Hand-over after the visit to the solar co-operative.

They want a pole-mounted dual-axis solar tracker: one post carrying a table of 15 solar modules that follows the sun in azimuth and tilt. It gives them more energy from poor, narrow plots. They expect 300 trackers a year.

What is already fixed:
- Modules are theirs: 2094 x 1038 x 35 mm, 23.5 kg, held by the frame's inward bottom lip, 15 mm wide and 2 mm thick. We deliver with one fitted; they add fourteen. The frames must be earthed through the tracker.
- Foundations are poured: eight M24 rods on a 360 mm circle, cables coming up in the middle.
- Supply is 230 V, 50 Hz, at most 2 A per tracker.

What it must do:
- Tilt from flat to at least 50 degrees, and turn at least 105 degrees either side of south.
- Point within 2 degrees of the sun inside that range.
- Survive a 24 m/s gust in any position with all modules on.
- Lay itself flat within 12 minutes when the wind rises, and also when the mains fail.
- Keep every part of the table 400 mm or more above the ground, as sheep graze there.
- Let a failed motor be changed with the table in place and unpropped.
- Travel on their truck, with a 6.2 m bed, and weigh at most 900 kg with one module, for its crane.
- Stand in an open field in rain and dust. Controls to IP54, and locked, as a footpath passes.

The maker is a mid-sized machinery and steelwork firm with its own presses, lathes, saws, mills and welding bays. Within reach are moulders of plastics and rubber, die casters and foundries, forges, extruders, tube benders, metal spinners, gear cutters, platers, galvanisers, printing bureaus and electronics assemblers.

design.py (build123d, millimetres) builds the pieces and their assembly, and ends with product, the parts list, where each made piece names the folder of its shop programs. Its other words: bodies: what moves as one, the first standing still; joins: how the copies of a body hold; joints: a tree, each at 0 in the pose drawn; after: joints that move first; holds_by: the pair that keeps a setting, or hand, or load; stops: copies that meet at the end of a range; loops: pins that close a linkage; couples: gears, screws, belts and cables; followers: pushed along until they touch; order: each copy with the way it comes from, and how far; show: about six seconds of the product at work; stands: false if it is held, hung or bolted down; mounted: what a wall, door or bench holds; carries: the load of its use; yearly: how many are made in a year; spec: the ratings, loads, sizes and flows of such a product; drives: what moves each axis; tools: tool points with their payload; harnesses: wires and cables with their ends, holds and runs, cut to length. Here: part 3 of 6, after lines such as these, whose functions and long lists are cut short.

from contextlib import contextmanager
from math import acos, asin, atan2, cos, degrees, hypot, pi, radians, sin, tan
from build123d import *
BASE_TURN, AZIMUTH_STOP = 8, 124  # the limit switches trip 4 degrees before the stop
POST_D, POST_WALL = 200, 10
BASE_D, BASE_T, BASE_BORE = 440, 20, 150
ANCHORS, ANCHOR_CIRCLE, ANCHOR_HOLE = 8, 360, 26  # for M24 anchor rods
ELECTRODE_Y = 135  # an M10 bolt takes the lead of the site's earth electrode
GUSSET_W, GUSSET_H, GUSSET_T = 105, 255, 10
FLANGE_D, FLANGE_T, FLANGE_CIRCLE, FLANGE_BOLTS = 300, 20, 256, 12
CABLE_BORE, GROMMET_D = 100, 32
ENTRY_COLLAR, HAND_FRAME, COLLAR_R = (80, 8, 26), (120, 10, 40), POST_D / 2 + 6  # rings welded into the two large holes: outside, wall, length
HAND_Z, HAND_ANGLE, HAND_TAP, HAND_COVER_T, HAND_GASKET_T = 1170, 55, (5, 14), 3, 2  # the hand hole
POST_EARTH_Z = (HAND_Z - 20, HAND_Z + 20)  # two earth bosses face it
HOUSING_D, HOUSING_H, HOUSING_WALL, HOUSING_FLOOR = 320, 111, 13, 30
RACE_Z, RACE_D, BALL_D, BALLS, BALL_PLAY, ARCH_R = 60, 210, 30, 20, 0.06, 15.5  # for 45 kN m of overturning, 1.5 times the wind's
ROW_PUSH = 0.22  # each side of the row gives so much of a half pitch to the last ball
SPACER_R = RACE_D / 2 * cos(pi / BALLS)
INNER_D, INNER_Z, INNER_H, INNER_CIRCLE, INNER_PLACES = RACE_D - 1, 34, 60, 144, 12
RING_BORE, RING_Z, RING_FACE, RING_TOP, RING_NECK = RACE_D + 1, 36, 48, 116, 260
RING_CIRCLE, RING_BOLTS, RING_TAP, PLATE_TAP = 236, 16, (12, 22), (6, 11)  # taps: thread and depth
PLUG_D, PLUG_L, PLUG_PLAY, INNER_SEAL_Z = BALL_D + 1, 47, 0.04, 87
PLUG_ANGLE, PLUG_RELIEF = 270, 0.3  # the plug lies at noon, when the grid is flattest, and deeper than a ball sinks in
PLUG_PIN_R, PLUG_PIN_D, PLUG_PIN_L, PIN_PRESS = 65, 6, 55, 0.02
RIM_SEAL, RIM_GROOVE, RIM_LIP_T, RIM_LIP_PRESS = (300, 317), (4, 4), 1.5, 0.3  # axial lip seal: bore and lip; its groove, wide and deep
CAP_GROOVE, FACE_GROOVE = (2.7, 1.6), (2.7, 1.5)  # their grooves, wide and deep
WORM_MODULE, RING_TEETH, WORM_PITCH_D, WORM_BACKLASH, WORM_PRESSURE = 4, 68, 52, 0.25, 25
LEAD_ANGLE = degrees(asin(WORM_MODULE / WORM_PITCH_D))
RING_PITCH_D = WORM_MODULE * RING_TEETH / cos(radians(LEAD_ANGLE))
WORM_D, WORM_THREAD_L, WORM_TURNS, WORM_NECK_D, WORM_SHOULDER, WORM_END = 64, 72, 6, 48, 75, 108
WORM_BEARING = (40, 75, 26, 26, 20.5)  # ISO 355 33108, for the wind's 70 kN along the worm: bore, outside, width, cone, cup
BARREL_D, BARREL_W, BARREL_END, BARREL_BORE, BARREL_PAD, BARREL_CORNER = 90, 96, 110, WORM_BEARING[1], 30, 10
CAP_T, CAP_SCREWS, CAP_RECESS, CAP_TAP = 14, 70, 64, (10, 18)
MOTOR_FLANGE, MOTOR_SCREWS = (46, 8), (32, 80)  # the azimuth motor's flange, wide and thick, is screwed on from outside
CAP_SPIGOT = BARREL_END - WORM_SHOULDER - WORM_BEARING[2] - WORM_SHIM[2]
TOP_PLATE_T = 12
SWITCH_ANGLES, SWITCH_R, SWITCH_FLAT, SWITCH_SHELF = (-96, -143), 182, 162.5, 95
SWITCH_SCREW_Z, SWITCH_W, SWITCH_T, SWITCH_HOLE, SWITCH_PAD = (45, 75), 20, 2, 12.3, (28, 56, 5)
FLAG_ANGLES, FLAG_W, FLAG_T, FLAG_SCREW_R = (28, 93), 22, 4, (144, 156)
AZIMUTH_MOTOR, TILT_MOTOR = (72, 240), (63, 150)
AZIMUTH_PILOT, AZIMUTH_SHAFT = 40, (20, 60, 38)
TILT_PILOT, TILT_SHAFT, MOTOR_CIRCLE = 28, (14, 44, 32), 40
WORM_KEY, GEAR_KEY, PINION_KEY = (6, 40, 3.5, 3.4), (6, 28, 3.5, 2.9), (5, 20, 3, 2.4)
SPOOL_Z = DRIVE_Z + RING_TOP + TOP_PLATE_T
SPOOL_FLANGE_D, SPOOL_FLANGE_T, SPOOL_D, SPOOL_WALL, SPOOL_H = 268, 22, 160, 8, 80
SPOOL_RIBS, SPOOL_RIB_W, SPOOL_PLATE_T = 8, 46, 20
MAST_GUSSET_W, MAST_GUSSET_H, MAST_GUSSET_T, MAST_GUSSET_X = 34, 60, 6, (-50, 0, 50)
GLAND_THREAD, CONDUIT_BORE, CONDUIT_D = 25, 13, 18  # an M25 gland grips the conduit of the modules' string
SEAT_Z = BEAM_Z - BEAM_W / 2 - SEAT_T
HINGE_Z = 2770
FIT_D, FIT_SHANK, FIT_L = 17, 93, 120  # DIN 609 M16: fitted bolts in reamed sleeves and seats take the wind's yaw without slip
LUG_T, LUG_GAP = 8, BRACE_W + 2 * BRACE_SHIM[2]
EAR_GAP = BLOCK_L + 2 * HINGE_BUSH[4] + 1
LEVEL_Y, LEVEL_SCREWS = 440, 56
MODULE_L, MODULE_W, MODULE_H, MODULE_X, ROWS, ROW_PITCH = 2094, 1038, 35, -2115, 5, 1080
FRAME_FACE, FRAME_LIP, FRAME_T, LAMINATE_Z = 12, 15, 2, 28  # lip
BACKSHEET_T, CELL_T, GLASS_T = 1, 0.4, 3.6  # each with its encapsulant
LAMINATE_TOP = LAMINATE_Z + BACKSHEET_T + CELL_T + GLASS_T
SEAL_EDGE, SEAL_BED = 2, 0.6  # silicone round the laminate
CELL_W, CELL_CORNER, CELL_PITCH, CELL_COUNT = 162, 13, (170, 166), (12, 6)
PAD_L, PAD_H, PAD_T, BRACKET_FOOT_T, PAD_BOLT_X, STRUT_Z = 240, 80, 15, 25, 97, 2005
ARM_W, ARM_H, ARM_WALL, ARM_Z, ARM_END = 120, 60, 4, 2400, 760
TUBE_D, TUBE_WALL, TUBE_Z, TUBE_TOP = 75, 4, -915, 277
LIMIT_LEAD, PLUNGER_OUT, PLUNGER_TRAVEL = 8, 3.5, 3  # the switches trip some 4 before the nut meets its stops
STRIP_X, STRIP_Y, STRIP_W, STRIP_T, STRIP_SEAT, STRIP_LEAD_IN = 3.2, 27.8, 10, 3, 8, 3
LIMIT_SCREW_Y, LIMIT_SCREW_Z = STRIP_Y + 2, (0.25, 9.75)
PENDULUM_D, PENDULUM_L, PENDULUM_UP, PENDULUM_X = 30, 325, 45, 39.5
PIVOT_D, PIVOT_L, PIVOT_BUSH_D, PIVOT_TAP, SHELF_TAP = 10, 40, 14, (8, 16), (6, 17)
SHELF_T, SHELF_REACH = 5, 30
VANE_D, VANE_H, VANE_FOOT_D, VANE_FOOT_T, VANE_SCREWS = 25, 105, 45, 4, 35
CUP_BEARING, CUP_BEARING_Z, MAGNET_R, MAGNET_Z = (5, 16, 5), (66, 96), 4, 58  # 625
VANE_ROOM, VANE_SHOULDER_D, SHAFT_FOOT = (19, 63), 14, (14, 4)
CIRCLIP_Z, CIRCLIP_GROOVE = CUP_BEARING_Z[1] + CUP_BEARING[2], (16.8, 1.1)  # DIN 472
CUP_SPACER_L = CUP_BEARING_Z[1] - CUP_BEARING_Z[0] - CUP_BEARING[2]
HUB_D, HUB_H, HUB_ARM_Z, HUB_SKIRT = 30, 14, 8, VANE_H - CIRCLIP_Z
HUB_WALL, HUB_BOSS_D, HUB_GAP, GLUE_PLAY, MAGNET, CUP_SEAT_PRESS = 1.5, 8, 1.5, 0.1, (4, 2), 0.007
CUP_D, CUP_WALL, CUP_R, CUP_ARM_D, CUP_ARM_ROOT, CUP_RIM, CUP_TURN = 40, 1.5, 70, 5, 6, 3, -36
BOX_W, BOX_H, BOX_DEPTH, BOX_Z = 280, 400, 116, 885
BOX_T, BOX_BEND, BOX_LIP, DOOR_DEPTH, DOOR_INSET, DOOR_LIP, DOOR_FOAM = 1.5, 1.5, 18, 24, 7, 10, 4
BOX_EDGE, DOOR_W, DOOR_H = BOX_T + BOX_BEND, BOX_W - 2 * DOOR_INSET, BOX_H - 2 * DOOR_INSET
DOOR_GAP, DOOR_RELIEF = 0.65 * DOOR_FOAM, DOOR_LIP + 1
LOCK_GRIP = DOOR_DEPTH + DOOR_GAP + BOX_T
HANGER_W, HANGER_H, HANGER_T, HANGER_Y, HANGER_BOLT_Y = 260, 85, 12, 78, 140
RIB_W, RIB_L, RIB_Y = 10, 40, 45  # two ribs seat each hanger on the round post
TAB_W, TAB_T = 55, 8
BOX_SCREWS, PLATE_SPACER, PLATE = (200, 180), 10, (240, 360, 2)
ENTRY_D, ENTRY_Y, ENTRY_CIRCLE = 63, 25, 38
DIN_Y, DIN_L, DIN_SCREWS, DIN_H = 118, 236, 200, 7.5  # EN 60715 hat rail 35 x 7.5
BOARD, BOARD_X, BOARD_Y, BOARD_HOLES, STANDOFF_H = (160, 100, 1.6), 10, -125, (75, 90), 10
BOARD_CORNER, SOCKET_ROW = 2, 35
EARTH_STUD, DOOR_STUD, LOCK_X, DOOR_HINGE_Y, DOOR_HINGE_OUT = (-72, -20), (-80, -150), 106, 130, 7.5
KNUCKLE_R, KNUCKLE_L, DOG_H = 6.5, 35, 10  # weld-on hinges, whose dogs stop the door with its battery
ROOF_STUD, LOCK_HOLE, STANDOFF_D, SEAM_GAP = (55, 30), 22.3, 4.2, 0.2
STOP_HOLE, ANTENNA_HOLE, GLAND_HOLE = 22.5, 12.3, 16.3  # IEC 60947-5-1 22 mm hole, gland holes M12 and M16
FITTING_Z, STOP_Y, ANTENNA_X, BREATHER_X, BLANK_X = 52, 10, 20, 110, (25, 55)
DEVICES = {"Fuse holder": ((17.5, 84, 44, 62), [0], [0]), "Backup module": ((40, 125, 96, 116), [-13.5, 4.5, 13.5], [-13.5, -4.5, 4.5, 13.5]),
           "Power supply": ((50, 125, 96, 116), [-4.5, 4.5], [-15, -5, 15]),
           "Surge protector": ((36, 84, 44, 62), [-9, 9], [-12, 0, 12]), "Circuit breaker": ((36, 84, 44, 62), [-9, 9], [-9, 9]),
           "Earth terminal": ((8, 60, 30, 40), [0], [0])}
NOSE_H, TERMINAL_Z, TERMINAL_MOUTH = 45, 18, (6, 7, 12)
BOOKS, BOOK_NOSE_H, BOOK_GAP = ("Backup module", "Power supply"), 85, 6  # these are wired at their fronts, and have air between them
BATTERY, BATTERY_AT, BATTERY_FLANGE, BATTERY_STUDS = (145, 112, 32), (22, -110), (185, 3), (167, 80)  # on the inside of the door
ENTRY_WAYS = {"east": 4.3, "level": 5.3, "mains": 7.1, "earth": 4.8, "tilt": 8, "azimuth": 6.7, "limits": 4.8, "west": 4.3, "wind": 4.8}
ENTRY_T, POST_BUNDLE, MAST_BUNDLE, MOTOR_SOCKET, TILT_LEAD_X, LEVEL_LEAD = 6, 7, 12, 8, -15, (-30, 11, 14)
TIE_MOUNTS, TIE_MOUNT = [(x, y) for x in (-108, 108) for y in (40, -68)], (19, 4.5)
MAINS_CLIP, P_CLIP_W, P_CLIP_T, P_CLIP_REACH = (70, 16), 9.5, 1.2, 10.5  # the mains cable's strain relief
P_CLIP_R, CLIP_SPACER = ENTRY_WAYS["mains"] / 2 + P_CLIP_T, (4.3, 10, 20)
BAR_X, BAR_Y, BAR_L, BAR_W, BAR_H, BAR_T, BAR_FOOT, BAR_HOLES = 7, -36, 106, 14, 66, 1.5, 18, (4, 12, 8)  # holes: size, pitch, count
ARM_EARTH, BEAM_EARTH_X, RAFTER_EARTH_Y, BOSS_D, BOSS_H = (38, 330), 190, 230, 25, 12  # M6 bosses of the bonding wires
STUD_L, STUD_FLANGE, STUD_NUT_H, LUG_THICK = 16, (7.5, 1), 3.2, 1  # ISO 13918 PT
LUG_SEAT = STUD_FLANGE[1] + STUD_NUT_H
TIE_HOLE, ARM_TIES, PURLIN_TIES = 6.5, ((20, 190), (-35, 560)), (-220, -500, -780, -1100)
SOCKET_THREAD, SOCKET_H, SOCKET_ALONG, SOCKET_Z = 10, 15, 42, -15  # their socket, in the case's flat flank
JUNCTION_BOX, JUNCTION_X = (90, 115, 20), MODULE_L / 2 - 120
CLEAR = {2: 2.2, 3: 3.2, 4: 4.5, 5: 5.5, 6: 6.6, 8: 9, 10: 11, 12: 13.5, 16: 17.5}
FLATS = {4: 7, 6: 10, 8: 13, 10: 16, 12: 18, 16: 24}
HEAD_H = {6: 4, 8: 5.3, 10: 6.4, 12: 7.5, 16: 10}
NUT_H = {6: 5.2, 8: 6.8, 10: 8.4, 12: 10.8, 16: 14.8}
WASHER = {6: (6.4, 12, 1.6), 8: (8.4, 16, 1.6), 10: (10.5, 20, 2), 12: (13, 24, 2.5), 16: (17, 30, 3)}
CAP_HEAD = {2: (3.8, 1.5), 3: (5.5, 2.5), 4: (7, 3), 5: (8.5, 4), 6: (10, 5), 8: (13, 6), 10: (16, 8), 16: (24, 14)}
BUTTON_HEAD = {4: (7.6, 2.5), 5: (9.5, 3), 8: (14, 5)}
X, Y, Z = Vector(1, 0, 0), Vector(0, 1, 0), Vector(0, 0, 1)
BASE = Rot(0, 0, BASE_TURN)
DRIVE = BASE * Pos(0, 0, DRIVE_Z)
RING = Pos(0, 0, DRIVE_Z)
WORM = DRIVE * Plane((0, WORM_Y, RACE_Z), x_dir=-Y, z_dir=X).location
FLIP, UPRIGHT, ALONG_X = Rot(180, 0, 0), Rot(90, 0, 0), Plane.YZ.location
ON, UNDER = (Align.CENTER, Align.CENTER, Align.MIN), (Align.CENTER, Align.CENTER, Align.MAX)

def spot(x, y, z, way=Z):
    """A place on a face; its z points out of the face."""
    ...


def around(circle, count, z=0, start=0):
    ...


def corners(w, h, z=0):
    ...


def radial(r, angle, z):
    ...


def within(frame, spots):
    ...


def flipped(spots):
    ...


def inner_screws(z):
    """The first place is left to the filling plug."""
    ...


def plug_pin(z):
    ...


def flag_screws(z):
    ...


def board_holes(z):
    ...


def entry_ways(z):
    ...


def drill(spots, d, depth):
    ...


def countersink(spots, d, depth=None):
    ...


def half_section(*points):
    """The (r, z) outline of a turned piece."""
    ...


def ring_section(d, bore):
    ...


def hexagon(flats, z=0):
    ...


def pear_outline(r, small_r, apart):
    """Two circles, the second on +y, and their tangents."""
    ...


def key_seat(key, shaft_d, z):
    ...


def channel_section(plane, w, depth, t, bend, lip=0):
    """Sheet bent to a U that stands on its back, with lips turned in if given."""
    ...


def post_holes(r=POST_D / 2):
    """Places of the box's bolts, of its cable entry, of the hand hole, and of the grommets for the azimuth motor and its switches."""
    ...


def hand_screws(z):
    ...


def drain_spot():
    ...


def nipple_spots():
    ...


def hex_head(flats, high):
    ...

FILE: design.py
def make_sensor_shelf():
    with BuildPart() as p:
        extrude(Rot(0, 0, 90) * pear_outline(VANE_FOOT_D / 2 + 1, PENDULUM_D / 2, SHELF_REACH), SHELF_T)
        countersink([Pos(-SHELF_REACH, 0, SHELF_T)], 6)
        drill(around(VANE_SCREWS, 2, SHELF_T, 90), 4, SHELF_T)
        drill([Pos(MAGNET_R, 0, SHELF_T)], 8, SHELF_T)
    return p.part


def make_anemometer_body():
    """Both bearings lie in one bore, between its shoulder and a circlip."""
    seat_r, neck_r, room_r, low = CUP_BEARING[1] / 2, VANE_SHOULDER_D / 2, VANE_ROOM[0] / 2, CUP_BEARING_Z[0]
    with BuildPart() as p:
        revolve(half_section((room_r, 0), (VANE_FOOT_D / 2, 0), (VANE_FOOT_D / 2, VANE_FOOT_T), (VANE_D / 2, VANE_FOOT_T), (VANE_D / 2, VANE_H),
                             (seat_r + 0.5, VANE_H), (seat_r, VANE_H - 1), (seat_r, low), (neck_r, low), (neck_r, VANE_ROOM[1]), (room_r, VANE_ROOM[1])), Axis.Z)
        drill([spot(0, 0, CIRCLIP_Z, -Z)], *CIRCLIP_GROOVE)
        drill(around(VANE_SCREWS, 2, VANE_FOOT_T, 90), CLEAR[4], VANE_FOOT_T)
    return p.part


def make_bearing_spacer():
    with BuildPart() as p:
        extrude(ring_section(CUP_BEARING[1] - 0.1, VANE_SHOULDER_D - 1), CUP_SPACER_L)
    return p.part


def make_cup_shaft():
    """Its foot carries the magnet."""
    r, shoulder, top = (CUP_BEARING[0] + CUP_SEAT_PRESS) / 2, CUP_BEARING_Z[0] - MAGNET_Z, VANE_H + HUB_H - MAGNET_Z
    foot_r, foot_h = SHAFT_FOOT[0] / 2, SHAFT_FOOT[1]
    with BuildPart() as p:
        revolve(half_section((0, 0), (foot_r, 0), (foot_r, foot_h), (3.5, foot_h), (3.5, shoulder), (r, shoulder), (r, top - 3),
                             (2, top - 2.5), (2, top + 3.5), (1.5, top + 4), (0, top + 4)), Axis.Z)
        drill([spot(MAGNET_R, 0, 0, -Z)], MAGNET[0] + GLUE_PLAY, MAGNET[1])
    return p.part


def arm_sockets():
    return [radial(HUB_D / 2, 120 * k, HUB_ARM_Z) for k in range(3)]


def make_cup_hub():
    """The skirt sheds rain past the body; the boss clamps the bearings' inner rings."""
    r, bore_r, boss_r = HUB_D / 2, (CUP_BEARING[0] + GLUE_PLAY) / 2, HUB_BOSS_D / 2
    with BuildPart() as p:
        revolve(half_section((bore_r, -HUB_SKIRT), (boss_r, -HUB_SKIRT), (boss_r, HUB_GAP), (r - HUB_WALL, HUB_GAP), (r - HUB_WALL, -HUB_SKIRT), (r, -HUB_SKIRT),
                             (r, HUB_H - 2), (r - 5, HUB_H), (bore_r, HUB_H)), Axis.Z)
        drill(arm_sockets(), CUP_ARM_D + GLUE_PLAY, r - CUP_ARM_ROOT)
    return p.part


def make_wind_cup():
    """A half ball with a short rim; the arm, two crossed ribs, leaves it at the ball's middle."""
    with BuildPart() as p:
        with BuildSketch(Plane.YZ):
            with Locations((0, CUP_RIM)):
                for turn in (0, 90):
                    Rectangle(2 * CUP_ARM_D, CUP_WALL, rotation=turn)
                Circle(CUP_ARM_D / 2, mode=Mode.INTERSECT)
        extrude(amount=CUP_ARM_ROOT - CUP_R)
        for r, mode in ((CUP_D / 2, Mode.ADD), (CUP_D / 2 - CUP_WALL, Mode.SUBTRACT)):
            with BuildSketch(Plane.XZ):
                with BuildLine():
                    Polyline((0, CUP_RIM + r), (0, 0), (r, 0), (r, CUP_RIM))
                    CenterArc((0, CUP_RIM), r, 0, 90)
                make_face()
            revolve(axis=Axis.Z, mode=mode)
    return p.part


# ---------------------------------------------------------------- Control box
def box_fittings():
    """Places on the outside of the walls: stop button, antenna, breather, blanking plugs."""
    return [spot(-BOX_W / 2, STOP_Y, FITTING_Z, -X), spot(ANTENNA_X, BOX_H / 2, FITTING_Z, Y),
            *[spot(x, -BOX_H / 2, FITTING_Z, -Y) for x in (BREATHER_X, *BLANK_X)]]


def make_control_box():
    """Back and sides in one; roof and floor are welded in."""
    with BuildPart() as p:
        extrude(channel_section(Plane.XZ, BOX_W, BOX_DEPTH, BOX_T, BOX_BEND, BOX_LIP), BOX_H / 2, both=True)
        drill(corners(*BOX_SCREWS, BOX_T), CLEAR[8], BOX_T)
        drill([Pos(0, ENTRY_Y, BOX_T)], ENTRY_D, BOX_T)
        drill(box_fittings()[:1], STOP_HOLE, BOX_T)
    return p.part


def box_end(holes_x, d):
    """The outside lies on z = 0; the lip turns in between those of the sides."""
    with BuildSketch() as wall:
        with Locations((0, BOX_T)):
            Rectangle(BOX_W - 2 * BOX_T, BOX_DEPTH - BOX_EDGE - BOX_T, align=(Align.CENTER, Align.MIN))
        fillet(wall.vertices().group_by(Axis.Y)[0], BOX_BEND)
    extrude(wall.sketch, BOX_T)
    with BuildSketch(Plane.YZ) as lip:
        with BuildLine():
            front = BOX_DEPTH - BOX_T / 2
            FilletPolyline((BOX_DEPTH - BOX_LIP, BOX_T / 2), (front, BOX_T / 2), (front, BOX_LIP), radius=BOX_BEND + BOX_T / 2)
        trace(line_width=BOX_T)
    extrude(lip.sketch, BOX_W / 2 - BOX_LIP - SEAM_GAP, both=True)
    drill([Pos(x, FITTING_Z, BOX_T) for x in holes_x], d, BOX_T)


def make_box_roof():
    with BuildPart() as p:
        box_end([ANTENNA_X], ANTENNA_HOLE)
    return p.part


def make_box_floor():
    with BuildPart() as p:
        box_end([-x for x in (BREATHER_X, *BLANK_X)], GLAND_HOLE)
    return p.part


def make_box_door():
    """A pan folded from one blank, with mitred lips that bear on the gasket."""
    # The corners' seams and reliefs are welded shut before coating, but drawn open
    wing, wing_z = 2 * (BOX_T + SEAM_GAP), BOX_EDGE + 1
    with BuildPart() as p:
        for plane, across, along, turn in ((Plane.XZ, DOOR_W, DOOR_H, 0), (Plane.YZ, DOOR_H, DOOR_W, 90)):
            extrude(channel_section(plane, across, DOOR_DEPTH, BOX_T, BOX_BEND, DOOR_LIP), along / 2 - BOX_EDGE, both=True)
            with Locations(*around(across - BOX_T, 2, wing_z, turn)):
                Box(BOX_T, along - wing, DOOR_DEPTH - 2 * wing_z, align=ON)
        with Locations(*[at * Rot(0, 0, 45 if at.position.X * at.position.Y > 0 else -45) for at in corners(DOOR_W, DOOR_H, DOOR_DEPTH)]):
            Box(4 * DOOR_LIP, SEAM_GAP, BOX_EDGE, align=UNDER, mode=Mode.SUBTRACT)
        with Locations(*corners(DOOR_W - BOX_EDGE, DOOR_H - BOX_EDGE - DOOR_RELIEF)):  # the last two folds end short of the other lips
            Box(BOX_EDGE, DOOR_RELIEF - BOX_EDGE, wing_z, align=ON, mode=Mode.SUBTRACT)
        drill([Pos(LOCK_X, 0, BOX_T)], LOCK_HOLE, BOX_T)
    return p.part


def make_door_gasket():
    """Drawn at its free thickness; the door's lips squeeze it by a third."""
    with BuildPart() as p:
        with BuildSketch():
            RectangleRounded(DOOR_W - 2 * BOX_EDGE, DOOR_H - 2 * BOX_EDGE, 3)
            RectangleRounded(DOOR_W - 2 * DOOR_LIP, DOOR_H - 2 * DOOR_LIP, 1, mode=Mode.SUBTRACT)
        extrude(amount=DOOR_FOAM)
    return p.part


def hanger_taps():
    """Places of the post's bolt and of the box's screws."""
    return [Pos(0, HANGER_BOLT_Y - HANGER_Y, HANGER_T)], [Pos(side * BOX_SCREWS[0] / 2, BOX_SCREWS[1] / 2 - HANGER_Y, HANGER_T) for side in (-1, 1)]


def make_box_hanger():
    half, (post, box) = HANGER_W / 2, hanger_taps()
    with BuildPart() as p:
        with BuildSketch() as outline:
            Polygon((-half, 0), (half, 0), (half, 14), (30, HANGER_H), (-30, HANGER_H), (-half, 14), align=None)
            fillet(outline.vertices(), 4)
        extrude(amount=HANGER_T)
        drill(post, 10, HANGER_T)
        drill(box, 8, HANGER_T)
    return p.part


def make_hanger_rib():
    with BuildPart() as p:
        with BuildSketch():
            Rectangle(RIB_W, RIB_W)
        extrude(amount=RIB_L / 2, both=True)
    return p.part


def make_square_washer():
    with BuildPart() as p:
        with BuildSketch():
            RectangleRounded(TAB_W, TAB_W, 3)
        extrude(amount=TAB_T)
        Hole(CLEAR[10] / 2)
    return p.part


def make_mounting_plate():
    t = PLATE[2]
    with BuildPart() as p:
        with BuildSketch():
            RectangleRounded(PLATE[0], PLATE[1], 5)
        extrude(amount=t)
        drill(corners(*BOX_SCREWS, t), CLEAR[8], t)
        drill([Pos(0, ENTRY_Y, t)], ENTRY_D + 15, t)
        drill(plate_taps(t), 4, t)
        drill(within(Pos(BOARD_X, BOARD_Y), board_holes(t)), STANDOFF_D, t)
        drill([Pos(*EARTH_STUD, t)], 6, t)
    return p.part


def bar_screws(z):
    return around(BAR_L + BAR_FOOT, 2, z)


def clip_screw(z):
    return [Pos(0, -P_CLIP_REACH, z)]


def plate_taps(z):
    """For the screws of hat rail, tie bar and cable clip."""
    return within(Pos(0, DIN_Y), around(DIN_SCREWS, 2, z)) + within(Pos(BAR_X, BAR_Y), bar_screws(z)) + within(Pos(*MAINS_CLIP), clip_screw(z))


def make_tie_bar():
    """A bridge between the board and the cable entry; the cables are tied to it."""
    half, low, high = (BAR_L - BAR_T) / 2, BAR_T / 2, BAR_H - BAR_T / 2
    with BuildPart() as p:
        with BuildSketch(Plane.XZ):
            with BuildLine():
                leg = [(BAR_L / 2 + BAR_FOOT, low), (half, low), (half, high)]
                FilletPolyline(*leg, *[(-x, z) for x, z in leg[::-1]], radius=BOX_BEND + BAR_T / 2)
            trace(line_width=BAR_T)
        extrude(amount=BAR_W / 2, both=True)
        with GridLocations(BAR_HOLES[1], 0, BAR_HOLES[2], 1):
            Hole(BAR_HOLES[0] / 2)
        drill(bar_screws(BAR_T), CLEAR[4], BAR_T)
    return p.part


def make_controller_board():
    with BuildPart() as p:
        with BuildSketch():
            RectangleRounded(BOARD[0], BOARD[1], BOARD_CORNER)
        extrude(amount=BOARD[2])
        drill(board_holes(BOARD[2]), CLEAR[3], BOARD[2])
    return p.part


# ---------------------------------------------------------------- Bought units
def gearmotor(d, length, pilot, shaft_d):
    """Planetary head and motor behind the face at z = 0."""
    r, joint = d / 2, -0.4 * length
    revolve(half_section((0, -length), (r - 4, -length), (r - 1, 3 - length), (r - 1, joint), (r, joint), (r, -1), (r - 1, 0),
                         (pilot / 2 - 0.02, 0), (pilot / 2 - 0.02, 3), (0, 3)), Axis.Z)
    drill([Pos(0, 0, 3)], shaft_d + 0.06, 33)
    drill([Pos(0, 0, -9.95)], pilot + 0.1, 20.1)


def make_azimuth_motor():
    wide, thick = MOTOR_FLANGE
    with BuildPart() as p:
        with BuildSketch():
            RectangleRounded(wide, BARREL_W, 6)
        extrude(amount=-thick)
        drill(corners(*MOTOR_SCREWS), CLEAR[6], thick)
        gearmotor(*AZIMUTH_MOTOR, AZIMUTH_PILOT, AZIMUTH_SHAFT[0])
        with Locations(radial(AZIMUTH_MOTOR[0] / 2, 90, -AZIMUTH_MOTOR[1] / 2)):  # IEC 61076-2-111 M12 power connector
            Cylinder(6, 2 * MOTOR_SOCKET)
    return p.part


def make_tilt_motor():
    with BuildPart() as p:
        gearmotor(*TILT_MOTOR, TILT_PILOT, TILT_SHAFT[0])
        drill(around(MOTOR_CIRCLE, 4, 0, 45), 5, 14)
        with Locations((TILT_LEAD_X, 0, -TILT_MOTOR[1])):  # IEC 61076-2-111 M12 power connector
            Cylinder(6, 2 * MOTOR_SOCKET)
    return p.part


def make_motor_shaft(pilot, shaft, key):
    """The last planet carrier with its output shaft."""
    d, length, key_z = shaft
    with BuildPart() as p:
        revolve(half_section((0, -30), (pilot / 2, -30), (pilot / 2, -10), (d / 2, -10), (d / 2, length - 1), (d / 2 - 1, length), (0, length)), Axis.Z)
        key_seat(key, d, key_z)
    return p.part


def make_key(key):
    # Tight in its P9 seat, but drawn at the seat's size
    with BuildPart() as p:
        with BuildSketch(Plane.YZ):
            SlotOverall(key[1], key[0], rotation=90)
        extrude(amount=key[0])
    return p.part


def make_rim_seal():
    """Its foot is glued into the housing's groove; the lip leans outward, and is drawn reaching a little into the top plate."""
    (r, lip_r), (wide, deep), high = (d / 2 for d in RIM_SEAL), RIM_GROOVE, RING_TOP - HOUSING_H + RIM_LIP_PRESS
    with BuildPart() as p:
        revolve(half_section((r, -deep), (r + wide, -deep), (r + wide, RIM_LIP_T), (lip_r, high - RIM_LIP_T / 2), (lip_r - RIM_LIP_T / 2, high), (r, RIM_LIP_T / 2)), Axis.Z)
    return p.part


def roller_track(size, z):
    """Radius of a tapered bearing's outer raceway; z = 0 is the cone's back face."""
    return size[1] / 2 - 1 - 0.22 * z


def make_bearing_cone(size):
    bore, outside, width, cone, cup = size
    rib = (2 * bore + outside) / 6
    with BuildPart() as p:
        revolve(half_section((bore / 2, 1), (bore / 2 + 1, 0), (rib, 0), (rib, 2), (roller_track(size, width - cup) - 0.03, width - cup),
                             (roller_track(size, cone - 1) - 0.03, cone - 1), (rib, cone), (bore / 2, cone)), Axis.Z)
    return p.part


def make_bearing_cup(size):
    _, outside, width, _, cup = size
    with BuildPart() as p:
        revolve(half_section((roller_track(size, width - cup), width - cup), (outside / 2, width - cup), (outside / 2, width), (roller_track(size, width), width)), Axis.Z)
    return p.part


def make_sleeve(bore, outside, length, collar=0, collar_t=0):
    """Washers, spacers, bearing rings and plain bushes; a collar lies under z = 0."""
    # Bushes and wiper are sold oversize for their press fits, but drawn at their bores' size
    with BuildPart() as p:
        extrude(ring_section(outside, bore), length)
        if collar:
            extrude(ring_section(collar, bore), -collar_t)
    return p.part


def make_dowel(d, length):
    with BuildPart() as p:
        Cylinder(d / 2, length, align=ON)
    return p.part


def make_weld_stud():
    with BuildPart() as p:
        Cylinder(STUD_FLANGE[0] / 2, STUD_FLANGE[1], align=ON)
        Cylinder(3, STUD_L, align=ON)
    return p.part


def make_ball():
    with BuildPart() as p:
        Sphere(BALL_D / 2)
    return p.part


def make_o_ring(bore, cord):
    with BuildPart() as p:
        Torus((bore + cord) / 2, cord / 2)
    return p.part


def make_circlip():
    r = CIRCLIP_GROOVE[0] / 2
    with BuildPart() as p:
        with BuildSketch():
            Circle(r)
            with Locations((0.4, 0)):
                Circle(r - 1.6, mode=Mode.SUBTRACT)
            with Locations(*[Rot(0, 0, a) * Pos(r - 2, 0) for a in (-30, 30)]):
                Circle(1.8)
                Circle(0.85, mode=Mode.SUBTRACT)
            Rectangle(r, 3.6, align=(Align.MIN, Align.CENTER), mode=Mode.SUBTRACT)
        extrude(amount=1)
    return p.part


def make_grease_nipple(length=6):
    with BuildPart() as p:
        revolve(half_section((0, -length), (4, -length), (4, 0), (3, 3), (2.2, 6), (3.25, 8), (2, 10), (0, 10)), Axis.Z)
        extrude(hexagon(9), 3)
    return p.part


def make_grommet(wall, bundle):
    """Its membrane is pierced by the bundle."""
    r, bore_r = GROMMET_D / 2, bundle / 2
    with BuildPart() as p:
        revolve(half_section((r - 4, -wall - 2), (r + 0.5, -wall - 2), (r + 2, -wall), (r, -wall), (r, 0), (r + 3, 0), (r + 2, 3),
                             (bore_r, 3), (bore_r, -3), (r - 4, -3)), Axis.Z)
    return p.part


def make_string_gland():
    """EN 62444 M25 x 1.5."""
    r, bore_r = GLAND_THREAD / 2, CONDUIT_D / 2
    with BuildPart() as p:
        revolve(half_section((0, -8), (r, -8), (r, 22), (r - 2, 26), (0, 26)), Axis.Z)
        extrude(hexagon(29), 5)
        extrude(hexagon(29, 10), 10)
        Hole(bore_r)
    return p.part


def make_cable_entry():
    """Membrane plate for nine cables, with a sleeve that reaches into the post."""
    r, end = ENTRY_D / 2, -HANGER_T - 2 * POST_WALL
    with BuildPart() as p:
        revolve(half_section((0, 0), (r - 3, 0), (r - 3, end), (r, end), (r, -3), (r + 1.5, 0), (r, 0), (r, BOX_T), (r + 4, BOX_T), (r + 3, ENTRY_T), (0, ENTRY_T)), Axis.Z)
        for name, at in entry_ways(ENTRY_T).items():
            drill([at], ENTRY_WAYS[name], ENTRY_T)
    return p.part

def make_cable_clip():
    with BuildPart() as p:
        with BuildSketch(Plane.YZ):
            Rectangle(P_CLIP_REACH + P_CLIP_W / 2, 2 * P_CLIP_T, align=(Align.MAX, Align.MIN))
            with Locations((0, P_CLIP_R)):
                Circle(P_CLIP_R)
                Circle(P_CLIP_R - P_CLIP_T, mode=Mode.SUBTRACT)
        extrude(amount=P_CLIP_W / 2, both=True)
        drill(clip_screw(2 * P_CLIP_T), CLEAR[4], 2 * P_CLIP_T)
    return p.part


def tie_bridge():
    with Locations((0, 0, 1.5)):
        Box(7, 9, TIE_MOUNT[1] - 1.5, align=ON)
        Box(7, 5, 1.8, align=ON, mode=Mode.SUBTRACT)


def make_tie_mount():
    with BuildPart() as p:
        with BuildSketch():
            RectangleRounded(TIE_MOUNT[0], TIE_MOUNT[0], 2)
        extrude(amount=1.5)
        tie_bridge()
    return p.part


def make_push_mount(wall):
    r = TIE_HOLE / 2
    with BuildPart() as p:
        revolve(half_section((0, -11), (2, -11), (r + 0.4, -wall), (r, -wall), (r, 0), (8, 0), (7, 1.5), (0, 1.5)), Axis.Z)
        Box(2, 2 * TIE_HOLE, 11, align=UNDER, mode=Mode.SUBTRACT)
        tie_bridge()
    return p.part


def make_tie_saddle():
    with BuildPart() as p:
        Box(TIE_MOUNT[0], TIE_MOUNT[0], 3)
        with Locations((0, 0, -TUBE_D / 2)):
            Cylinder(TUBE_D / 2, TIE_MOUNT[0], rotation=(90, 0, 0), mode=Mode.SUBTRACT)
        tie_bridge()
    return p.part


def make_limit_socket():
    """IEC 61076-2-101 M12, A-coded; its O-ring lies in the shoulder."""
    with BuildPart() as p:
        revolve(half_section((0, -SOCKET_THREAD), (6, -SOCKET_THREAD), (6, SOCKET_H), (4.2, SOCKET_H), (4.2, 5), (0, 5)), Axis.Z)
        extrude(hexagon(15), 4)
    return p.part


def make_wall_fitting(thread, head_d, head_h):
    """Antenna, breather and blanking plug: a round head outside, a thread for a nut inside."""
    with BuildPart() as p:
        Cylinder(head_d / 2, head_h, align=ON)
        fillet(p.edges().sort_by(Axis.Z)[-1], head_h / 3)
        Cylinder(thread / 2, 10, align=UNDER)
    return p.part


def make_stop_button():
    with BuildPart() as p:
        revolve(half_section((0, -45), (10, -45), (10, -14), (11, -14), (11, 0), (15, 0), (15, 10), (6.05, 10), (6.05, -10), (0, -10)), Axis.Z)
    return p.part


def make_stop_mushroom():
    with BuildPart() as p:
        revolve(half_section((0, -5), (6, -5), (6, 14), (20, 14), (20, 22), (14, 27), (0, 28)), Axis.Z)
    return p.part


def make_limit_switch():
    """Subminiature snap switch; the origin is where the plunger leaves it."""
    with BuildPart() as p:
        with Locations((0, STRIP_W / 2, sum(LIMIT_SCREW_Z) / 2)):
            Box(2 * STRIP_X, STRIP_W, 20)
        drill([spot(STRIP_X, LIMIT_SCREW_Y - STRIP_Y + STRIP_W / 2, z, X) for z in LIMIT_SCREW_Z], CLEAR[2], 2 * STRIP_X)
        drill([spot(0, 0, 0, -Y)], 3.06, 1)
        drill([spot(0, 1, 0, -Y)], 4.06, 1 + PLUNGER_TRAVEL)
    return p.part


def make_limit_plunger():
    with BuildPart() as p:
        revolve(half_section((0, -2), (2, -2), (2, -1), (1.5, -1), (1.5, PLUNGER_OUT), (0, PLUNGER_OUT)), Axis.Z)
        fillet(p.edges().sort_by(Axis.Z)[-1], 1.2)
    return p.part


def make_inclinometer():
    with BuildPart() as p:
        with BuildSketch():
            RectangleRounded(LEVEL_SCREWS + 12, 38, 4)
        extrude(amount=4)
        with BuildSketch():
            RectangleRounded(LEVEL_SCREWS - 12, 38, 4)
        extrude(amount=22)
        drill(around(LEVEL_SCREWS, 2, 4), CLEAR[4], 4)
        with Locations(spot(*LEVEL_LEAD, X)):  # IEC 61076-2-104 M8 connector
            Cylinder(4, 10, align=ON)
    return p.part


def module_slab(inset, low, high, mode=Mode.ADD):
    with Locations((0, 0, low)):
        Box(MODULE_L - 2 * inset, MODULE_W - 2 * inset, high - low, align=ON, mode=mode)


def make_module_frame():
    floor = LAMINATE_Z - SEAL_BED
    with BuildPart() as p:
        module_slab(0, 0, MODULE_H)
        module_slab(FRAME_LIP, 0, FRAME_T, Mode.SUBTRACT)
        module_slab(FRAME_T, FRAME_T, floor - FRAME_T, Mode.SUBTRACT)
        module_slab(FRAME_FACE, FRAME_T, MODULE_H, Mode.SUBTRACT)
        module_slab(FRAME_T, floor, LAMINATE_TOP + SEAL_BED, Mode.SUBTRACT)
    return p.part


def make_module_seal():
    with BuildPart() as p:
        module_slab(FRAME_T, LAMINATE_Z - SEAL_BED, LAMINATE_TOP + SEAL_BED)
        module_slab(FRAME_FACE, 0, MODULE_H, Mode.SUBTRACT)
        module_slab(FRAME_T + SEAL_EDGE, LAMINATE_Z, LAMINATE_TOP, Mode.SUBTRACT)
    return p.part


def make_module_glass():
    with BuildPart() as p:
        module_slab(FRAME_T + SEAL_EDGE, 0, GLASS_T)
    return p.part


def string_outline():
    """A row of cells on two ribbons."""
    with BuildSketch() as cells:
        with GridLocations(CELL_PITCH[0], 0, CELL_COUNT[0], 1):
            Rectangle(CELL_W, CELL_W)
        chamfer(cells.vertices(), CELL_CORNER)
        with GridLocations(0, CELL_W / 2, 1, 2):
            Rectangle(CELL_PITCH[0] * (CELL_COUNT[0] - 1), 2)
    return cells.sketch


def string_spots():
    return [Pos(0, (k - (CELL_COUNT[1] - 1) / 2) * CELL_PITCH[1], BACKSHEET_T) for k in range(CELL_COUNT[1])]


def make_module_backsheet():
    """Its encapsulant fills the gaps between the cells."""
    with BuildPart() as p:
        module_slab(FRAME_T + SEAL_EDGE, 0, BACKSHEET_T + CELL_T)
        for at in string_spots():
            extrude(at * string_outline(), CELL_T, mode=Mode.SUBTRACT)
    return p.part


def make_cell_string():
    with BuildPart() as p:
        extrude(string_outline(), CELL_T)
    return p.part


def make_junction_box():
    with BuildPart() as p:
        with BuildSketch():
            RectangleRounded(JUNCTION_BOX[0], JUNCTION_BOX[1], 8)
        extrude(amount=-JUNCTION_BOX[2])
    return p.part


def make_hat_rail():
    half = [(13.5, 0), (13.5, DIN_H - 1), (17.5, DIN_H - 1), (17.5, DIN_H), (12.5, DIN_H), (12.5, 1)]
    with BuildPart() as p:
        with BuildSketch(Plane.YZ):
            Polygon(*half, *[(-y, z) for y, z in half[::-1]], align=None)
        extrude(amount=DIN_L / 2, both=True)
        with BuildSketch():
            with GridLocations(25, 0, 9, 1):
                SlotOverall(15, 5.3)
        extrude(amount=1, mode=Mode.SUBTRACT)
    return p.part


def terminal_row(device):
    """How far a device's terminals lie from the rail's middle, the height of their mouths, and that of their screws."""
    _, height, shoulder, nose = DEVICES[device][0]
    return (BOOK_NOSE_H / 2, (shoulder + nose) / 2, nose) if device in BOOKS else (height / 2, TERMINAL_Z, shoulder)


def make_rail_device(device):
    """DIN 43880 or book outline with its foot; z = 0 lies on the rail's lips."""
    (width, height, shoulder, nose), upper, lower = DEVICES[device]
    (reach, mouth, screw), front = terminal_row(device), (BOOK_NOSE_H if device in BOOKS else NOSE_H) / 2
    half = [(17.6, 0), (17.6, -1.1), (15.7, -1.1), (15.7, -1.8), (17.6, -5), (22, -5), (22, -2.5), (height / 2, -2.5), (height / 2, shoulder),
            (front, shoulder), (front, nose)]
    terminals = [(x, side) for side, row in ((1, upper), (-1, lower)) for x in row]
    with BuildPart() as p:
        with BuildSketch(Plane.YZ):
            Polygon(*half, *[(-y, z) for y, z in half[::-1]], align=None)
        extrude(amount=width / 2, both=True)
        with Locations(*[(x, side * reach, mouth) for x, side in terminals]):
            Box(TERMINAL_MOUTH[0], 2 * TERMINAL_MOUTH[2], TERMINAL_MOUTH[1], mode=Mode.SUBTRACT)
        drill([Pos(x, side * (reach - 4), screw) for x, side in terminals], 5, 4)
    return p.part


def make_battery():
    """Eight cells in a flanged case; recesses clear the studs' weld collars."""
    long, thick = BATTERY_FLANGE
    with BuildPart() as p:
        for length, height in ((long, thick), (BATTERY[0], BATTERY[2])):
            with BuildSketch():
                RectangleRounded(length, BATTERY[1], 5)
            extrude(amount=height)
        drill(corners(*BATTERY_STUDS, thick), CLEAR[6], thick)
        drill(flipped(corners(*BATTERY_STUDS)), STUD_FLANGE[0] + 1, STUD_FLANGE[1] + 0.2)
    return p.part


def hinge_dog(start):
    """A third of a turn of the knuckle; two of them leave the door 120 degrees."""
    revolve(Rot(0, 0, start) * half_section((3.2, 0), (KNUCKLE_R - 0.2, 0), (KNUCKLE_R - 0.2, DOG_H), (3.2, DOG_H)), Axis.Z, 120)


def make_hinge_socket():
    with BuildPart() as p:
        revolve(half_section((0, -KNUCKLE_L), (KNUCKLE_R - 1, -KNUCKLE_L), (KNUCKLE_R, 2 - KNUCKLE_L), (KNUCKLE_R, 0), (0, 0)), Axis.Z)
        with Locations((DOOR_HINGE_OUT, 1, -1)):
            Box(4, 12, KNUCKLE_L - 6, align=(Align.MAX, Align.MIN, Align.MAX))
        drill([Pos()], 6, KNUCKLE_L)
        hinge_dog(0)
    return p.part


def make_hinge_knuckle():
    with BuildPart() as p:
        with Locations((DOOR_HINGE_OUT + DOOR_INSET, -1, DOG_H + 1)):
            Box(4 + DOOR_INSET, 6.5, KNUCKLE_L - 6, align=(Align.MAX, Align.MAX, Align.MIN))
        revolve(half_section((0, DOG_H), (KNUCKLE_R, DOG_H), (KNUCKLE_R, DOG_H + KNUCKLE_L), (0, DOG_H + KNUCKLE_L)), Axis.Z)
        Hole(3.05)
        hinge_dog(240)
    return p.part


def make_door_pin():
    head = DOG_H + KNUCKLE_L + 0.1
    with BuildPart() as p:
        revolve(half_section((0, 1 - KNUCKLE_L), (3, 1 - KNUCKLE_L), (3, head), (KNUCKLE_R, head), (3, head + 4), (0, head + 4)), Axis.Z)
    return p.part


def make_lock_barrel():
    with BuildPart() as p:
        revolve(half_section((6.05, 0.2 - LOCK_GRIP), (11, 0.2 - LOCK_GRIP), (11, 0), (14, 0), (13, 4), (8.05, 4), (8.05, 0), (6.05, 0)), Axis.Z)
    return p.part


def make_lock_core():
    with BuildPart() as p:
        revolve(half_section((0, -LOCK_GRIP), (6, -LOCK_GRIP), (6, 0), (8, 0), (8, 4), (0, 4)), Axis.Z)
        with Locations((0, 0, -LOCK_GRIP)):
            Box(8, 8, 2.8, align=UNDER)
        with Locations((0, 0, 4)):
            Box(2, 9, 6, align=UNDER, mode=Mode.SUBTRACT)
        drill([spot(0, 0, -LOCK_GRIP - 2.8, -Z)], 5, 12)
    return p.part


def make_lock_cam():
    with BuildPart() as p:
        with BuildSketch():
            with Locations((10, 0)):
                RectangleRounded(38, 18, 5)
            Rectangle(8.1, 8.1, mode=Mode.SUBTRACT)
        extrude(amount=-3)
        with BuildSketch(Plane.YZ):  # the ramps draw the door onto its gasket
            Polygon((-9, -3), (9, -3), (9, -1.5), (4.5, 0), (-4.5, 0), (-9, -1.5), align=None)
        extrude(amount=38, both=True, mode=Mode.INTERSECT)
    return p.part


# ---------------------------------------------------------------- Fasteners
def make_bolt(d, length):
    with BuildPart() as p:
        hex_head(FLATS[d], HEAD_H[d])
        Cylinder(d / 2, length, align=UNDER)
    return p.part


def make_fitted_bolt():
    with BuildPart() as p:
        hex_head(FLATS[16], HEAD_H[16])
        revolve(half_section((0, -FIT_L), (8, -FIT_L), (8, -FIT_SHANK), (FIT_D / 2, 1 - FIT_SHANK), (FIT_D / 2, 0), (0, 0)), Axis.Z)
    return p.part


def make_cap_screw(d, length):
    head, key = CAP_HEAD[d]
    with BuildPart() as p:
        Cylinder(head / 2, d, align=ON)
        Cylinder(d / 2, length, align=UNDER)
        extrude(hexagon(key, d), -0.55 * d, mode=Mode.SUBTRACT)
    return p.part


def make_button_screw(d, length):
    head, key = BUTTON_HEAD[d]
    with BuildPart() as p:
        revolve(half_section((0, -length), (d / 2, -length), (d / 2, 0), (head / 2, 0), (head / 2, 0.1 * d), (0.4 * head, 0.35 * d), (0.4 * d, 0.55 * d), (0, 0.55 * d)), Axis.Z)
        extrude(hexagon(key, 0.55 * d), -0.35 * d, mode=Mode.SUBTRACT)
    return p.part


def make_sunk_screw(d, length):
    with BuildPart() as p:
        revolve(half_section((0, -length), (d / 2, -length), (d / 2, -0.62 * d), (1.12 * d, 0), (0, 0)), Axis.Z)
        extrude(hexagon(2 * d / 3), -0.4 * d, mode=Mode.SUBTRACT)
    return p.part


def make_set_screw(d, length):
    with BuildPart() as p:
        Cylinder(d / 2, length, align=UNDER)
        extrude(hexagon(d / 2), -0.45 * d, mode=Mode.SUBTRACT)
    return p.part


def make_shoulder_screw():
    r = (PIVOT_D - 0.03) / 2  # ISO 7379, f9
    with BuildPart() as p:
        revolve(half_section((0, -13), (4, -13), (4, 0), (r, 0), (r, PIVOT_L), (8, PIVOT_L), (8, PIVOT_L + 7), (0, PIVOT_L + 7)), Axis.Z)
        extrude(hexagon(5, PIVOT_L + 7), -4, mode=Mode.SUBTRACT)
    return p.part


def make_nut(d, flats, high):
    with BuildPart() as p:
        extrude(hexagon(flats), high)
        Hole(d / 2)
    return p.part


def make_locknut(d):
    with BuildPart() as p:
        extrude(hexagon(FLATS[d]), NUT_H[d])
        with Locations((0, 0, NUT_H[d])):
            Cone(0.47 * FLATS[d], 0.4 * FLATS[d], 0.3 * d, align=ON)
        Hole(d / 2)
    return p.part


def make_dome_nut():
    with BuildPart() as p:
        Cylinder(3.3, 8, align=ON)
        fillet(p.edges().sort_by(Axis.Z)[-1], 3.1)
        extrude(hexagon(FLATS[4]), 3.2)
        drill([FLIP], 4, 4.8)
    return p.part


def make_u_bolt(d, legs, length, bend=None):
    """z = 0 is the inside of the crown; round, or square with that bend radius."""
    half, top = legs / 2, d / 2
    with BuildPart() as p:
        with BuildLine(Plane.XZ) as path:
            if bend:
                FilletPolyline((-half, -length), (-half, top), (half, top), (half, -length), radius=bend)
            else:
                Line((-half, -length), (-half, top - half))
                ThreePointArc((-half, top - half), (0, top), (half, top - half))
                Line((half, top - half), (half, -length))
        with BuildSketch(Plane((-half, 0, -length))):
            Circle(d / 2)
        sweep(path=path.line)
    return p.part


# ---------------------------------------------------------------- Where each copy goes, in the order of assembly
places, bodies, joins, order = {}, {"ground": []}, [], []
benches = [order]


def point(frame, x=0, y=0, z=0):
    return [round(v, 4) for v in (frame * Pos(x, y, z)).position]


def way(frame, direction=Z):
    return [round(v, 7) for v in (frame * Pos(direction)).position - frame.position]


def place(piece, body, spots):
    """Copies of a piece on a body; gives their names."""
    known = places.setdefault(piece, [])
    names = [f"{piece}-{len(known) + k + 1}" for k in range(len(spots))]
    known.extend(spots)
    bodies.setdefault(body, []).extend(names)
    return names


def step(names, direction=Z, travel=50, **how):
    benches[-1].append({"put": names, **({"from": list(direction), "travel": travel} if benches[-1] and "path" not in how else {}), **how})


def outward(at):
    """Away from the post's axis."""
    return Vector(at.position.X, at.position.Y, 0).normalized()


def put(piece, body, spots, travel=50, side=Z, then=None, **how):
    """Places copies and brings each in from that side of itself; then gives the way out where room is short."""
    names, ways = place(piece, body, spots), {}
    for name, at in zip(names, spots):
        if then:
            step([name], path=[way(at, travel * side), list(250 * then(at))])
        else:
            ways.setdefault(tuple(round(v, 6) for v in way(at, side)), []).append(name)
    for direction, together in ways.items():
        step(together, direction, travel, **how)
    return names


def join(how, names, *others):
    joins.extend([name, other, how] for name in names for group in others for other in group)


@contextmanager
def aside(name, direction=Z, travel=100, **how):
    """A sub-assembly that is built on the bench, then brought in."""
    benches.append([])
    yield
    steps = benches.pop()
    step([f"@{name}"], direction, travel, **how)
    benches[-1].insert(-1, {"group": name, "steps": steps})


def bolt(body, spots, d, length, grip=0, then=None):
    """Hexagon bolts on washers; with a grip, a washer and a locknut on the far side."""
    put(f"Washer M{d}", body, spots, 10, then=then)
    put(f"Bolt M{d}x{length}", body, [at * Pos(0, 0, WASHER[d][2]) for at in spots], length + 2, then=then)
    if grip:
        locknut(body, [at * Pos(0, 0, -grip) * FLIP for at in spots], d, then)


def locknut(body, spots, d, then=None):
    put(f"Washer M{d}", body, spots, 2.5 * d, then=then)
    put(f"Locknut M{d}", body, [at * Pos(0, 0, WASHER[d][2]) for at in spots], 2.5 * d, then=then)


def earth_stud(piece, body, stud, on):
    """The wire's ring lug is clamped between two nuts."""
    join("weld", put(piece, body, [stud], 30), on)
    put("Thin nut M6", body, [stud * Pos(0, 0, STUD_FLANGE[1])], 20)
    locknut(body, [stud * Pos(0, 0, LUG_SEAT + LUG_THICK)], 6)


def bearing(inner, outer, shaft_body, body, at, side=Z):
    rings = place(inner, shaft_body, [at]), place(outer, body, [at])
    step(rings[0] + rings[1], way(at, side), 80)
    return rings


def edgewise(t):
    """Stands a plate upright, evenly about the xz plane."""
    return UPRIGHT * Pos(0, 0, -t / 2)


def fit_post():
    foot = BASE * Pos(0, 0, BASE_T)
    base = put("Base flange", "ground", [BASE])
    post = put("Post", "ground", [foot])
    gussets = put("Base gusset", "ground", [BASE * at * edgewise(GUSSET_T) for at in around(POST_D, ANCHORS, BASE_T, 180 / ANCHORS)], 130, X)
    bolts, *_, grommets = [within(foot, spots) for spots in post_holes()]
    _, entry, (hand,), _ = [within(foot, spots) for spots in post_holes(COLLAR_R)]
    wall = ((POST_D / 2 - POST_WALL) ** 2 - BOSS_D ** 2 / 4) ** 0.5
    join("weld", post, put("Earth boss", "ground", [BASE * radial(-wall, HAND_ANGLE, z) for z in POST_EARTH_Z], POST_D + 20),
         put("Post sleeve", "ground", bolts, POST_D + 10), put("Entry collar", "ground", entry), put("Hand hole frame", "ground", [hand]))
    flange = put("Post flange", "ground", [DRIVE * Pos(0, 0, -FLANGE_T)])
    join("weld", post, base, flange)
    join("weld", gussets, base, post)
    put("Post grommet", "ground", grommets, 20)
    bolt("ground", [BASE * Pos(0, ELECTRODE_Y, BASE_T)], 10, 16)


def shut_hand_hole():
    """The gasket is squeezed by a fifth."""
    frame, gap = places["Hand hole frame"][0], 0.8 * HAND_GASKET_T
    put("Hand hole gasket", "ground", [frame], 20)
    put("Hand hole cover", "ground", [frame * Pos(0, 0, gap)], 20)
    put("Cap screw M5x16", "ground", within(frame, hand_screws(gap + HAND_COVER_T)), 25)


def fit_key(piece, key, body, shaft, at, shaft_d):
    join("press", put(piece, body, [at * Pos(shaft_d / 2 - key[2], 0, 0)], 10, X), shaft)


def fit_gearmotor(name, body, shaft_body, face, sizes, key_piece, key, turn=0):
    at = face * Rot(0, 0, turn)
    case, shaft = place(f"{name} motor", body, [face]), place(f"{name} motor shaft", shaft_body, [at])
    step(case + shaft)
    fit_key(key_piece, key, shaft_body, shaft, at * Pos(0, 0, sizes[2]), sizes[0])
    put("Motor seal", body, [face * Pos(0, 0, FACE_GROOVE[1] / 2)], 70)


def fit_slewing_bearing():
    put("Gear ring", "head", [RING * Pos(0, 0, RING_Z)])
    with aside("inner ring"):
        inner = put("Inner ring", "ground", [DRIVE * Pos(0, 0, INNER_Z)])
        put("Inner seal", "ground", [DRIVE * Pos(0, 0, INNER_SEAL_Z)], 20)
    # Balls and spacers go in by the filling hole and are pushed round the race both ways; the row's slack makes room for the last ball
    hole = DRIVE * Rot(0, 0, PLUG_ANGLE)
    inward, half_pitch = [way(hole, -RACE_D / 2 * X), [0, 0, 100]], 180 / BALLS

    def in_race(k, r=RACE_D / 2):
        return hole * Rot(0, 0, k * half_pitch) * Pos(r, 0, RACE_Z) * UPRIGHT

    def roll(start, end):
        return list(in_race(end).position - in_race(start).position)

    pushed = {}
    for k in sorted(range(1 - BALLS, BALLS + 1), key=abs, reverse=True)[:-1]:
        piece, at = ("Ball spacer", in_race(k, SPACER_R)) if k % 2 else ("Ball", in_race(k))
        name, = put(piece, "ground", [at], path=inward, turn={"at": point(DRIVE), "axis": [0, 0, 1], "angle": -k * half_pitch})
        if k < BALLS:
            pushed[name] = roll(k, k + ROW_PUSH * (k / abs(k) - k / BALLS))
    put("Ball", "ground", [in_race(0)], path=inward, aside=pushed)
    put("Filling plug", "ground", [hole * radial(CABLE_BORE / 2, 0, RACE_Z)], path=[way(hole, -PLUG_PIN_R * X), [0, 0, 100]])
    join("press", put("Plug pin", "ground", within(DRIVE, plug_pin(INNER_Z)), 80), inner)


def fit_slewing_drive():
    housing = put("Slew housing", "ground", [DRIVE])
    # The worm stands so that its groove takes the nearest tooth
    worm_turn = -((90 + BASE_TURN) * RING_TEETH % 360)
    worm = put("Worm", "worm", [WORM * Rot(0, 0, worm_turn)], 2 * BARREL_END)
    for end in (WORM, WORM * FLIP):
        cone, _ = bearing("Worm bearing cone", "Worm bearing cup", "worm", "ground", end * Pos(0, 0, WORM_SHOULDER))
        join("press", cone, worm)
        put("Worm shim", "ground", [end * Pos(0, 0, WORM_SHOULDER + WORM_BEARING[2])], 20)
    # The ring is lowered into the worm's waist along its own helix
    with aside("slewing bearing", lead=pi * RING_PITCH_D / tan(radians(LEAD_ANGLE)), at=point(DRIVE)):
        fit_slewing_bearing()
    put("Cap screw M16x90", "ground", within(DRIVE, inner_screws(INNER_Z + INNER_H)), 120)
    for name, end in (("End cap", WORM), ("Motor adapter", WORM * FLIP)):
        face = end * Pos(0, 0, BARREL_END)
        with aside(name.lower(), way(face), 60):
            put(name, "ground", [face], 60, -Z)
            put("Cap seal", "ground", [face * Pos(0, 0, -CAP_SPIGOT / 2)], 40, -Z)
        put("Cap screw M10x30", "ground", within(face, corners(CAP_SCREWS, CAP_SCREWS, CAP_T)), 35)
    motor = WORM * Pos(0, 0, -BARREL_END - CAP_T)
    with aside("azimuth gearmotor", way(motor, -Z), 80):
        fit_gearmotor("Azimuth", "ground", "worm", motor, AZIMUTH_SHAFT, "Worm key", WORM_KEY, worm_turn)
    put("Cap screw M6x20", "ground", flipped(within(motor, corners(*MOTOR_SCREWS, -MOTOR_FLANGE[1]))), 25)
    put("Grease nipple", "ground", within(DRIVE, nipple_spots()), 15)
    put("Breather", "ground", [DRIVE * drain_spot()], 20)
    join("glue", put("Rim seal", "ground", [DRIVE * Pos(0, 0, HOUSING_H)], 15), housing)
    top = RING_TOP + TOP_PLATE_T
    put("Top plate", "head", [RING * Pos(0, 0, RING_TOP)])
    put("Sunk screw M6x20", "head", within(RING, around(RING_CIRCLE, 2, top)), 25)
    for a in SWITCH_ANGLES:
        put("Switch bracket", "ground", [DRIVE * Rot(0, 0, a) * Pos(SWITCH_FLAT, 0, SWITCH_SHELF)], 20, X)
        put("Button screw M5x10", "ground", [DRIVE * radial(SWITCH_FLAT + SWITCH_T, a, z) for z in SWITCH_SCREW_Z], 15)
        shelf = DRIVE * Rot(0, 0, a) * Pos(SWITCH_R, 0, SWITCH_SHELF) * Rot(0, 0, 30)
        put("Proximity switch", "ground", [shelf * Pos(0, 0, top - 2 - SWITCH_SHELF) * FLIP], 40)
        put("Thin nut M12x1", "ground", [shelf, shelf * Pos(0, 0, -2) * FLIP], 45)
    put("Limit flag", "head", [RING * Rot(0, 0, a) * Pos(SWITCH_R, 0, top) for a in FLAG_ANGLES])
    put("Button screw M5x10", "head", within(RING, flag_screws(top + FLAG_T)), 15)


def fit_spool():
    z = SPOOL_Z + SPOOL_FLANGE_T
    flange = put("Spool flange", "head", [Pos(0, 0, SPOOL_Z)])
    tube = put("Spool tube", "head", [Pos(0, 0, z)])
    plate = put("Spool plate", "head", [Pos(0, 0, z + SPOOL_H)])
    ribs = put("Spool rib", "head", [at * edgewise(MAST_GUSSET_T) for at in around(SPOOL_D, SPOOL_RIBS, z, 180 / SPOOL_RIBS)], 80, X)
    join("weld", tube, flange, plate)
    join("weld", ribs, flange, tube, plate)


def fit_hinge_fork(x):
    seat = put("Hinge seat", "head", [Pos(x, 0, SEAT_Z)])
    ears = put("Hinge ear", "head", [Pos(x, 0, HINGE_Z) * Rot(0, 0, a) * Pos(EAR_GAP / 2, 0, 0) * ALONG_X for a in (0, 180)], 50, Y)
    join("weld", ears, seat)
    return seat


def lug_pair(turn, x, z):
    return [Rot(0, 0, turn) * Pos(x, side * (LUG_GAP + LUG_T) / 2, z) * edgewise(LUG_T) for side in (-1, 1)]


def pad_spots(y):
    return [Pos(0, y, z) * Rot(-90, 0, 0) for z in (ARM_Z, STRUT_Z)]
